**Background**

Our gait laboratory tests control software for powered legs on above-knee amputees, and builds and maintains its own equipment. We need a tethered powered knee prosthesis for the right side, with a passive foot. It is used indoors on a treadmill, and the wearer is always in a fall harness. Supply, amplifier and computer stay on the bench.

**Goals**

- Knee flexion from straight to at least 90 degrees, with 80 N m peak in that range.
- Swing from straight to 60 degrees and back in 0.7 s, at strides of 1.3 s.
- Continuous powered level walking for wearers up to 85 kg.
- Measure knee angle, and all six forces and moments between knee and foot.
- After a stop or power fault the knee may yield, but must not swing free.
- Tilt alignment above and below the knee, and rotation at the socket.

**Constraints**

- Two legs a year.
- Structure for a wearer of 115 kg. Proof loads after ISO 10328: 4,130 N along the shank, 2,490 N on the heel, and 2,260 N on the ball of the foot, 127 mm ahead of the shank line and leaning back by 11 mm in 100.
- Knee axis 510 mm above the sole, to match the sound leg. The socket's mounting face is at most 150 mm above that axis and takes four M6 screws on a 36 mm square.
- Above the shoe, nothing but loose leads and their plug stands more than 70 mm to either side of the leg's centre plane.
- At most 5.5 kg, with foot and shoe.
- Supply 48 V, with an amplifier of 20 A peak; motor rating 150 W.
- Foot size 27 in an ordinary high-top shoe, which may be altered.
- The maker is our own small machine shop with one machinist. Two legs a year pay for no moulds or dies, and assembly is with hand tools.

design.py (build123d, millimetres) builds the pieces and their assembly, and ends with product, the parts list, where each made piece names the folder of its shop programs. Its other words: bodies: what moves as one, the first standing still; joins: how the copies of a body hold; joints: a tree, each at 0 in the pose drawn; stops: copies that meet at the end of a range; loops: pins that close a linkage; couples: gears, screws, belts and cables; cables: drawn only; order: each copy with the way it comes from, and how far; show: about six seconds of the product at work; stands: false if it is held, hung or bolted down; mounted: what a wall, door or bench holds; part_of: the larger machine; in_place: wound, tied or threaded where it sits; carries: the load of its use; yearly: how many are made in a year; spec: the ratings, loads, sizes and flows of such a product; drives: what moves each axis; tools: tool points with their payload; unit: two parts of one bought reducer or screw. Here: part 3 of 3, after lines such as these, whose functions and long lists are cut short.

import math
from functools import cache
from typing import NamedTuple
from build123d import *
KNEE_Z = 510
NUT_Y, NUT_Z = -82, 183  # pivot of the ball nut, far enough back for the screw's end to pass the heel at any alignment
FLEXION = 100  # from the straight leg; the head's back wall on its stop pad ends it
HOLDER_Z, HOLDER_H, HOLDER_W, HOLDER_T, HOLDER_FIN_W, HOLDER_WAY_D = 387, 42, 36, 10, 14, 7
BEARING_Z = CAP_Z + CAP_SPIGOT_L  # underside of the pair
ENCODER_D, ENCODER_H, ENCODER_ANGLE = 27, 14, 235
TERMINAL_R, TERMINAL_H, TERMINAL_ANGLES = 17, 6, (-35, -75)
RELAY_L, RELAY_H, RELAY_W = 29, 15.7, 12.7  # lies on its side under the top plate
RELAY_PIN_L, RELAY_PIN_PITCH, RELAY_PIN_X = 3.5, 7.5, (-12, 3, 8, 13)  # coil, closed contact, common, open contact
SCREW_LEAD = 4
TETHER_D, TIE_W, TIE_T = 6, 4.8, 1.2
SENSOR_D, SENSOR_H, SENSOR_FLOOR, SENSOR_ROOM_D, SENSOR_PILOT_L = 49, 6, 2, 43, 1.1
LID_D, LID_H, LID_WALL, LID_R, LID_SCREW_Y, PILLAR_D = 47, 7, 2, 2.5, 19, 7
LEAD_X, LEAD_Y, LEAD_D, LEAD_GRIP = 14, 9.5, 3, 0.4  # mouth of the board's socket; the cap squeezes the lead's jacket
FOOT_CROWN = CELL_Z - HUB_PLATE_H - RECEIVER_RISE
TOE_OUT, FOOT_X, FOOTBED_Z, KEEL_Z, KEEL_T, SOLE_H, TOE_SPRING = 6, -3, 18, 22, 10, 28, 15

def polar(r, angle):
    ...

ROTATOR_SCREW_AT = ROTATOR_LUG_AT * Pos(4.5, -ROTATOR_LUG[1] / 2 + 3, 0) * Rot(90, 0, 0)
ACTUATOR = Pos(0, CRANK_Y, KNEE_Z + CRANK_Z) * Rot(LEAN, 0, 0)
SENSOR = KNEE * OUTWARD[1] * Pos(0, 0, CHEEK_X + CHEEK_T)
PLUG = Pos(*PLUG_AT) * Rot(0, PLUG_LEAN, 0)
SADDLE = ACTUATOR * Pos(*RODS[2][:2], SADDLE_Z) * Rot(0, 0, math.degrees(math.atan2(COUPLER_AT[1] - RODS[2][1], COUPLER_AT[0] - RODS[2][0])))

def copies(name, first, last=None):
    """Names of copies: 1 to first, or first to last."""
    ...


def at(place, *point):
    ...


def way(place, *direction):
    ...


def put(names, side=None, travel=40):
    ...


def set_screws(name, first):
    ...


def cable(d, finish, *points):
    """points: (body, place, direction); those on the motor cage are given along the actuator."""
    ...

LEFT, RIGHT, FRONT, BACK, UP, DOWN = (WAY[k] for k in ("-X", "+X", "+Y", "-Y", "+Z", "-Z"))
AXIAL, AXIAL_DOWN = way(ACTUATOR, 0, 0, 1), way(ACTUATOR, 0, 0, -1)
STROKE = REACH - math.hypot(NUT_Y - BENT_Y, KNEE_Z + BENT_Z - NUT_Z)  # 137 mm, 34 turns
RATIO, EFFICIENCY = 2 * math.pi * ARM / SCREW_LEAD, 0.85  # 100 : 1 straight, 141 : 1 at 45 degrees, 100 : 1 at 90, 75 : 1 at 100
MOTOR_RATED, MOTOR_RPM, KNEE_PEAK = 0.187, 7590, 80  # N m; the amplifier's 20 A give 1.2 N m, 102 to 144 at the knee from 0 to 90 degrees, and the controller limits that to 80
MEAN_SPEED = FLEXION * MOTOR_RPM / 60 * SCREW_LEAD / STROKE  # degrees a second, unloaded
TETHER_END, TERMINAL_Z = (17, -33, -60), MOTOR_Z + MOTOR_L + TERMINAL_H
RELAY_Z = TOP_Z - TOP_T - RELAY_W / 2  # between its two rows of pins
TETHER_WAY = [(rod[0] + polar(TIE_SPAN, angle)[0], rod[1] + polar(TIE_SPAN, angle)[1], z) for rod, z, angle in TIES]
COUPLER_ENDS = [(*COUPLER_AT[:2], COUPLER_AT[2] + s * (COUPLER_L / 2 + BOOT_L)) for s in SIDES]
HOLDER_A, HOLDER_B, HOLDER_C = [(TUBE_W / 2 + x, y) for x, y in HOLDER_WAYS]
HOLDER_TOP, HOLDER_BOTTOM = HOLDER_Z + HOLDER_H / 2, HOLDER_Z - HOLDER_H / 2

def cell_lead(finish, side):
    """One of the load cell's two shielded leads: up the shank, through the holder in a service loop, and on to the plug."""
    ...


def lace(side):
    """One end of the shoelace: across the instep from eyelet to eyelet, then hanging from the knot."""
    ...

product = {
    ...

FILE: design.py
    "joins": [
        *[[f"Knee bush-{k}", f"Cheek-{k}", "press"] for k in (1, 2)], *[[bush, "Clevis-1", "press"] for bush in copies("Pivot bush", 2)],
        *[[bush, "Nut carrier-1", "press"] for bush in copies("Pivot bush", 3, 4)], *[[nut, "Shank tube-1", "stake"] for nut in copies("Rivet nut", 2)],
        *[[pad, "Knee block-1", "glue"] for pad in copies("Stop pad", 2)], ["Coupling-1", "Motor rotor-1", "clamp"], ["Coupling-1", "Ball screw-1", "clamp"],
        ["Shorting relay-1", "Top plate-1", "glue"], ["Potentiometer-1", "Sensor board-1", "solder"], *[["Coupler strap-1", held, "tie"] for held in ("Tie rod-3", "Coupler saddle-1", "Encoder coupler-1")],
        ["Cable tie-1", "Tie rod-4", "tie"], ["Cable tie-2", "Tie rod-4", "tie"], ["Cable tie-3", "Tie rod-1", "tie"],
    ],
    "joints": [
        {"name": "knee", "type": "hinge", "on": "thigh", "moves": "shank", "at": [0, 0, KNEE_Z], "axis": LEFT, "range": [0, FLEXION]},
        {"name": "crank pivot", "type": "hinge", "on": "thigh", "moves": "cage", "at": at(ACTUATOR, 0, 0, 0), "axis": LEFT, "range": [0, FLEXION + 4]},
        {"name": "ball screw", "type": "hinge", "on": "cage", "moves": "spindle", "at": at(ACTUATOR, 0, 0, BEARING_Z), "axis": AXIAL},
        {"name": "nut travel", "type": "slide", "on": "cage", "moves": "nut", "at": [0, NUT_Y, NUT_Z], "axis": AXIAL, "range": [0, STROKE]},
    ],
    "loops": [{"between": ["nut", "shank"], "at": [0, NUT_Y, NUT_Z], "axis": RIGHT}],
    "couples": [{"follows": "ball screw", "drive": "nut travel", "ratio": -360 / SCREW_LEAD, "between": ["Ball screw-1", "Ball nut-1"], "unit": True}],
    # A pad is first touched at each end of the range and gives up to 2.5 mm: some 5 J and 110 N m, with 3 kN or less in the screw. Only 5 to 6 degrees on does the head meet the block's lands
    "stops": [{"joint": "knee", "at": 0, "between": ["Knee head-1", "Stop pad-1"]}, {"joint": "knee", "at": FLEXION, "between": ["Knee head-1", "Stop pad-2"]}],
    # The ratio changes with the angle: 323 to 604 degrees a second, and at full flexion 12 N m rated and 77 peak. Torques stand for 0 to 90 degrees, speed for the mean
    # The drive is sized for level walking by a wearer of 85 kg (7.6 A peak, 3.1 A rms and 41 V at a stride of 1.3 s); in rising from a seat it helps the sound leg
    "drives": [{"joint": "knee", "by": ["Motor-1", "Motor rotor-1"], "rated": round(MOTOR_RATED * RATIO * EFFICIENCY), "peak": KNEE_PEAK, "speed": round(MEAN_SPEED), "brake": False}],
    # Rails, all from the bench through the tether plug (2 power pins; 14 + 5 + 3 signal pins, 2 for the shorting relay's coil and 2 for the shields, joined in pairs), whose ring is screwed home so that no pull parts it:
    #   48 V, 10 A, isolated, with a slow fuse and a shunt regulator -> current-mode amplifier, 20 A peak -> stop relay -> pale tether, 2 x 1.5 and 2 x 0.25 mm2, thin-walled -> red and black cores -> motor terminals, soldered and sleeved. No fan.
    #     The amplifier's I2t limit guards the winding (3.1 A lasting, time constant 40 s): it allows 80 N m for 5 s at least, warns, and folds back. The controller slows the knee ahead of each stop.
    #   24 V, 0.12 A -> latching stop button, watchdog and the amplifier's ready contact in series -> coil of the stop relay (two changeover contacts, 25 A). When it drops, it parts the motor from the amplifier
    #     and shorts it: the knee then yields like a damper, at about 85 degrees a second under 80 N m. There is no holding brake, and the wearer is in a fall harness.
    #     The same 24 V runs through the tether's two thin cores and holds the shorting relay on the cage open. The watchdog opens the chain when the motor's current misses the set one by 1 A for 20 ms; the set one is taken after the I2t limit, so that folding back does not trip it.
    #   5 V, 20 mA, acquisition card -> black lead -> in-line coupler -> pale lead -> encoder (A, B and index to the card's counter).
    #   5 V, 6 mA, acquisition card -> grey lead -> J1 of the sensor board -> potentiometer and buffer (knee angle to an analogue input).
    #   5 V, 40 mA, bridge amplifier -> yellow and green shielded leads -> load cell (six bridges to analogue inputs; push-off at 115 kg is 185 of its 200 N m).
    "cables": [
        cable(TETHER_D, "#e6ddd0 rubber", ("thigh", at(PLUG, 0, -3, 0), way(PLUG, 0, 0, -1)), ("thigh", (117, -22, 525), (0.1, -0.1, -1)), ("thigh", (150, -22, 481), RIGHT),
              ("thigh", (165, -18, 508), UP), ("thigh", (116, -42, 559), (-1, -0.3, 0)), ("cage", (51, -5, -58), (-0.6, 0, -1)), ("cage", TETHER_WAY[2], DOWN),
              ("cage", (38, -14, -124), (0, -0.4, -1)), ("cage", (26, -32, -141), (-1, -0.6, 0)), ("cage", TETHER_WAY[1], UP), ("cage", TETHER_WAY[0], UP),
              ("cage", (4, -39, -74), UP), ("cage", TETHER_END, (1, 0.3, 0))),
        cable(3, "#d8323c rubber", ("cage", TETHER_END, (1, 0.3, 0)), ("cage", (37, -27, -66), (0.3, 0, -1)), ("cage", (30, -22, -79), (-1, 0.6, -0.2)),
              ("cage", (*polar(TERMINAL_R + 0.7, TERMINAL_ANGLES[0]), TERMINAL_Z - 2), (-1, 0.7, 0))),
        cable(3, "black rubber", ("cage", TETHER_END, (1, 0.3, -0.5)), ("cage", (23, -28, -72), (-0.3, 0.3, -1)), ("cage", (*polar(TERMINAL_R + 0.7, TERMINAL_ANGLES[1]), TERMINAL_Z - 2), (-1, 0.8, 0))),
        cable(2, "#4a78b8 rubber", ("cage", TETHER_END, (1, 0.3, 0)), ("cage", (22, -24, RELAY_Z), (-0.5, 1, 0)), ("cage", (12, -18, RELAY_Z), (-1, 0.1, 0)),
              ("cage", (-5, -17, RELAY_Z), (-1, 0.1, 0)), ("cage", (RELAY_PIN_X[0], -RELAY_H / 2, RELAY_Z), FRONT)),  # the relay's coil
        cable(2, "black rubber", ("cage", (RELAY_PIN_X[1], -RELAY_H / 2, RELAY_Z), BACK), ("cage", (4, -15.5, -68), DOWN),
              ("cage", (*polar(TERMINAL_R, TERMINAL_ANGLES[1]), TERMINAL_Z), DOWN)),  # its contact, across the motor's terminals
        cable(2, "#d8323c rubber", ("cage", (RELAY_PIN_X[2], -RELAY_H / 2, RELAY_Z), BACK), ("cage", (12, -15, -68), (0.1, 0.3, -1)),
              ("cage", (*polar(TERMINAL_R, TERMINAL_ANGLES[0]), TERMINAL_Z), DOWN)),
        cable(4, "#dedad2 rubber", ("cage", (*polar(ENCODER_D / 2 + 3, ENCODER_ANGLE), TERMINAL_Z + 2), (*polar(1, ENCODER_ANGLE), 0)), ("cage", (-24, -28, -62), (-1, -0.2, 0.5)),
              ("cage", (-43, -19, -72), (-0.3, 0.2, -1)), ("cage", COUPLER_ENDS[0], DOWN)),
        cable(3, "black rubber", ("cage", COUPLER_ENDS[1], DOWN), ("cage", (-44, 6, -214), (0.1, 1, -0.2)), ("shank", (-31, -6, 335), (0.2, 1, -0.2)), ("shank", (-24, 28, 316), (0.2, 0.2, -1)),
              ("shank", (-12, 30, 284), RIGHT), ("shank", (2, 29, 316), (0.3, 0, 1)), ("shank", (34, 22, 346), (1, -0.4, 0.4)), ("shank", (HOLDER_C[0], HOLDER_C[1] + 1.6, HOLDER_BOTTOM + 2), UP), ("shank", (HOLDER_C[0], HOLDER_C[1] + 1.6, HOLDER_Z + 12), UP),
              ("shank", (73, 16, 432), (0.3, 0, 1)), ("shank", (81, 16, 480), (0.2, 0, 1)), ("thigh", at(PLUG, -4, 3, 0), way(PLUG, 0, 0, 1))),
        cable(LEAD_D, "#b4b4b0 rubber", *[("shank", at(SENSOR, x, LEAD_Y, SENSOR_H + (LEAD_D - LEAD_GRIP) / 2), FRONT) for x in (LEAD_X, LID_D / 2 + 3)],
              ("shank", (39, 38, 505), (-0.4, 0, -1)), ("shank", (25, 42, 489), LEFT), ("shank", (13, 45, 506), UP), ("shank", (32, 46, 527), (1, -0.2, 0.4)), ("shank", (66, 30, 539), (1, -0.6, 0.5)),
              ("thigh", (104, -2, 556), (1, -0.3, 0.7)), ("thigh", at(PLUG, 4, 2, 0), way(PLUG, 0, 0, 1))),
        cable(2.5, "white plastic", ("shank", (HOLDER_C[0] + 2, HOLDER_C[1] - 6, HOLDER_Z - 13), DOWN), ("shank", (HOLDER_C[0] + 7, HOLDER_C[1] - 6, HOLDER_Z - 30), (0.4, 0, -1))),  # tail of the tie in the holder
        cell_lead("#d8d060 rubber", 1), cell_lead("#7fb080 rubber", -1), lace(1), lace(-1),  # the last two are the shoelace
    ],
    # All screws go in with medium thread locker; the locknut has its own locking screw. The gussets are clamped to the tube before they meet the base plate
    # The bearing cap's screws are drawn up crosswise to 1 N m, and leave the cap clear of the housing
    # The six bronze bushes and the ball screw's track get lithium grease
    "order": [
        {"group": "shin base", "steps": [put("Base plate-1"), put(copies("Dowel", 6), UP), put(copies("Pivot block", 2), UP), put(copies("Pivot block screw", 4), DOWN)]},
        {"group": "shin", "steps": [
            put("Shank tube-1"), put(copies("Gusset sleeve", 2), RIGHT, 70), put("Outer gusset-1", RIGHT), put(copies("Sleeve screw", 5, 6), RIGHT), put("Inner gusset-1", LEFT),
            put(copies("Sleeve screw", 7, 8), LEFT)]},
        *[{"group": f"cheek {k}", "steps": [put(f"Cheek-{k}"), put(f"Knee bush-{k}", side, 15)]} for k, side in ((1, LEFT), (2, RIGHT))],
        {"group": "head", "steps": [
            put("Knee head-1"), put("Knee shaft-1", RIGHT, 90), put(copies("Shaft set screw", 2), DOWN), put("Pyramid plate-1", UP), put(copies("Adapter screw", 4), UP)]},
        {"group": "top", "steps": [
            put("Clevis-1"), put("Pivot bush-1", RIGHT, 15), put("Pivot bush-2", LEFT, 15), put("Top plate-1", AXIAL_DOWN), put(copies("Clevis screw", 4), AXIAL_DOWN),
            put("Shorting relay-1", AXIAL_DOWN)]},
        {"group": "motor", "steps": [
            put("Motor plate-1"), put(["Motor-1", "Motor rotor-1", "Encoder-1"], AXIAL), put(copies("Motor screw", 6), AXIAL_DOWN), put(copies("Tie rod", 4), AXIAL),
            put(copies("Rod screw", 5, 8), AXIAL_DOWN)]},
        {"group": "screw", "steps": [
            put("Nut carrier-1"), put("Pivot bush-3", RIGHT, 15), put("Pivot bush-4", LEFT, 15), put(["Ball screw-1", "Ball nut-1"], AXIAL, 60), put(copies("Ball nut screw", 4), AXIAL),
            put("Nut keeper screw-1", AXIAL_DOWN)]},
        {"group": "actuator", "steps": [
            put("Bearing housing-1"), *[put([f"Thrust bearing outer ring-{k}", f"Thrust bearing inner ring-{k}"], AXIAL_DOWN) for k in (2, 1)], put("Bearing cap-1", AXIAL_DOWN),
            put(copies("Bearing cap screw", 4), AXIAL_DOWN), put("@screw", AXIAL_DOWN, 70), put("Bearing spacer-1", AXIAL), put("Locknut-1", AXIAL), put("Coupling-1", AXIAL),
            put(copies("Post", 4), AXIAL), put("@motor", AXIAL), put(copies("Post screw", 4), AXIAL, 110), put("@top", AXIAL), put(copies("Rod screw", 4), AXIAL)]},
        {"group": "load cell", "steps": [
            put("Load cell-1"), put("Cell plate-1", UP), put(copies("Cell screw", 8), UP), put("Hub plate-1", DOWN), put(copies("Hub screw", 6), DOWN, 50), put("Pyramid plate-2", UP),
            put(copies("Adapter screw", 5, 8), UP), put("Receiver-3", DOWN), put(copies("Adapter screw", 13, 16), DOWN)]},
        put("@shin base"), put("@shin", UP), put(copies("Gusset screw", 6), DOWN), put("Receiver-2", DOWN), put(copies("Adapter screw", 9, 12), DOWN),
        put("Knee block-1", UP, 50), put(copies("Stop pad", 2), UP), put(copies("Cheek sleeve", 2), RIGHT, 80), put("@cheek 2", LEFT), put(copies("Sleeve screw", 3, 4), LEFT),
        put("@head", RIGHT, 90), put("@cheek 1", RIGHT), put(copies("Sleeve screw", 2), RIGHT),
        {"put": ["@actuator"], "path": [[0, -15, 20], [0, -120, 0]]}, put("Trunnion pin-1", RIGHT), put("Trunnion pin-2", LEFT), put(copies("Pin set screw", 3, 4), UP, 20),
        put("Crank pin-1", RIGHT, 80), put("Pin clip-1", BACK, 20), put(copies("Pin set screw", 2), UP, 20),
        put("Sensor base-1", RIGHT), {"group": "sensor", "steps": [put("Sensor board-1"), put(["Potentiometer-1", "Potentiometer rotor-1"], RIGHT)]}, put("@sensor", RIGHT),
        put(copies("Board screw", 2), RIGHT), put("Sensor cap-1", RIGHT), put(copies("Sensor cap screw", 2), RIGHT), put(copies("Rivet nut", 2), RIGHT),
        put("Cable holder-1", RIGHT), put(copies("Holder screw", 2), RIGHT),
        put("@load cell", DOWN), *set_screws("Receiver set screw", 5), put(["Foot pyramid-1", "Foot keel-1"], DOWN), *set_screws("Receiver set screw", 9),
        put("Rotation adapter-1", UP), *set_screws("Rotator set screw", 1), put("Rotator clamp screw-1", way(ROTATOR_SCREW_AT, 0, 0, 1), 20), put("Receiver-1", UP), *set_screws("Receiver set screw", 1),
        put("Coupler saddle-1", way(SADDLE, *RIGHT)), put(["Encoder coupler-1", *copies("Coupler boot", 2)], way(SADDLE, *RIGHT)),
        {"put": ["Coupler strap-1", *copies("Cable tie", 3)], "in_place": "tied"}, put(["Tether plug-1", "Tether boot-1"], RIGHT),
        {"put": ["Foot shell-1"], "in_place": "opened"},  # stretched over the keel with a shoehorn
        {"put": ["Shoe sole-1", "Shoe vamp-1", "Shoe counter-1", "Shoe outer collar-1", "Shoe inner collar-1"], "in_place": "opened"},  # unlaced, pulled on and laced
    ],
    "show": [{"move": {"knee": angle}, "seconds": seconds} for angle, seconds in [(18, 0.2), (4, 0.4), (60, 0.35), (0, 0.35)] * 3 + [(FLEXION, 1.2), (0, 1.1)]],
    "tools": [{"on": "Shoe sole-1", "at": [0, 0, 0], "payload_kg": 0}],
    "carries": [{"on": ["Foot keel-1"], "newtons": 1130, "way": [0, 0, 1]}],  # the structure is sized for a wearer of 115 kg
    "stands": False, "part_of": "wearer's thigh socket and harness", "mounted": ["Receiver-1", "Tether plug-1"],  # the plug hangs loosely from the harness
    "spec": {"grams": 4450,
             "loads": [{"joint": "knee", "newton_metres": KNEE_PEAK}, {"on": "Foot pyramid-1", "newtons": 4130, "way": [0, 0, 1], "at": [0, 0, FOOT_CROWN]},  # crushing, along the shank
                       {"on": "Foot keel-1", "newtons": 2490, "way": [0, 0.2, 1], "at": [0, -44, KEEL_Z]},  # proof loads after ISO 10328 for 125 kg, over twice the wearer's weight: heel strike,
                       {"on": "Foot keel-1", "newtons": 2260, "way": [0, -0.11, 1], "at": [0, 127, KEEL_Z]}],  # and push-off on the ball of the foot
             "volts": 48, "watts": 150, "mates": [["Receiver-1", "holes 36"]]},
}
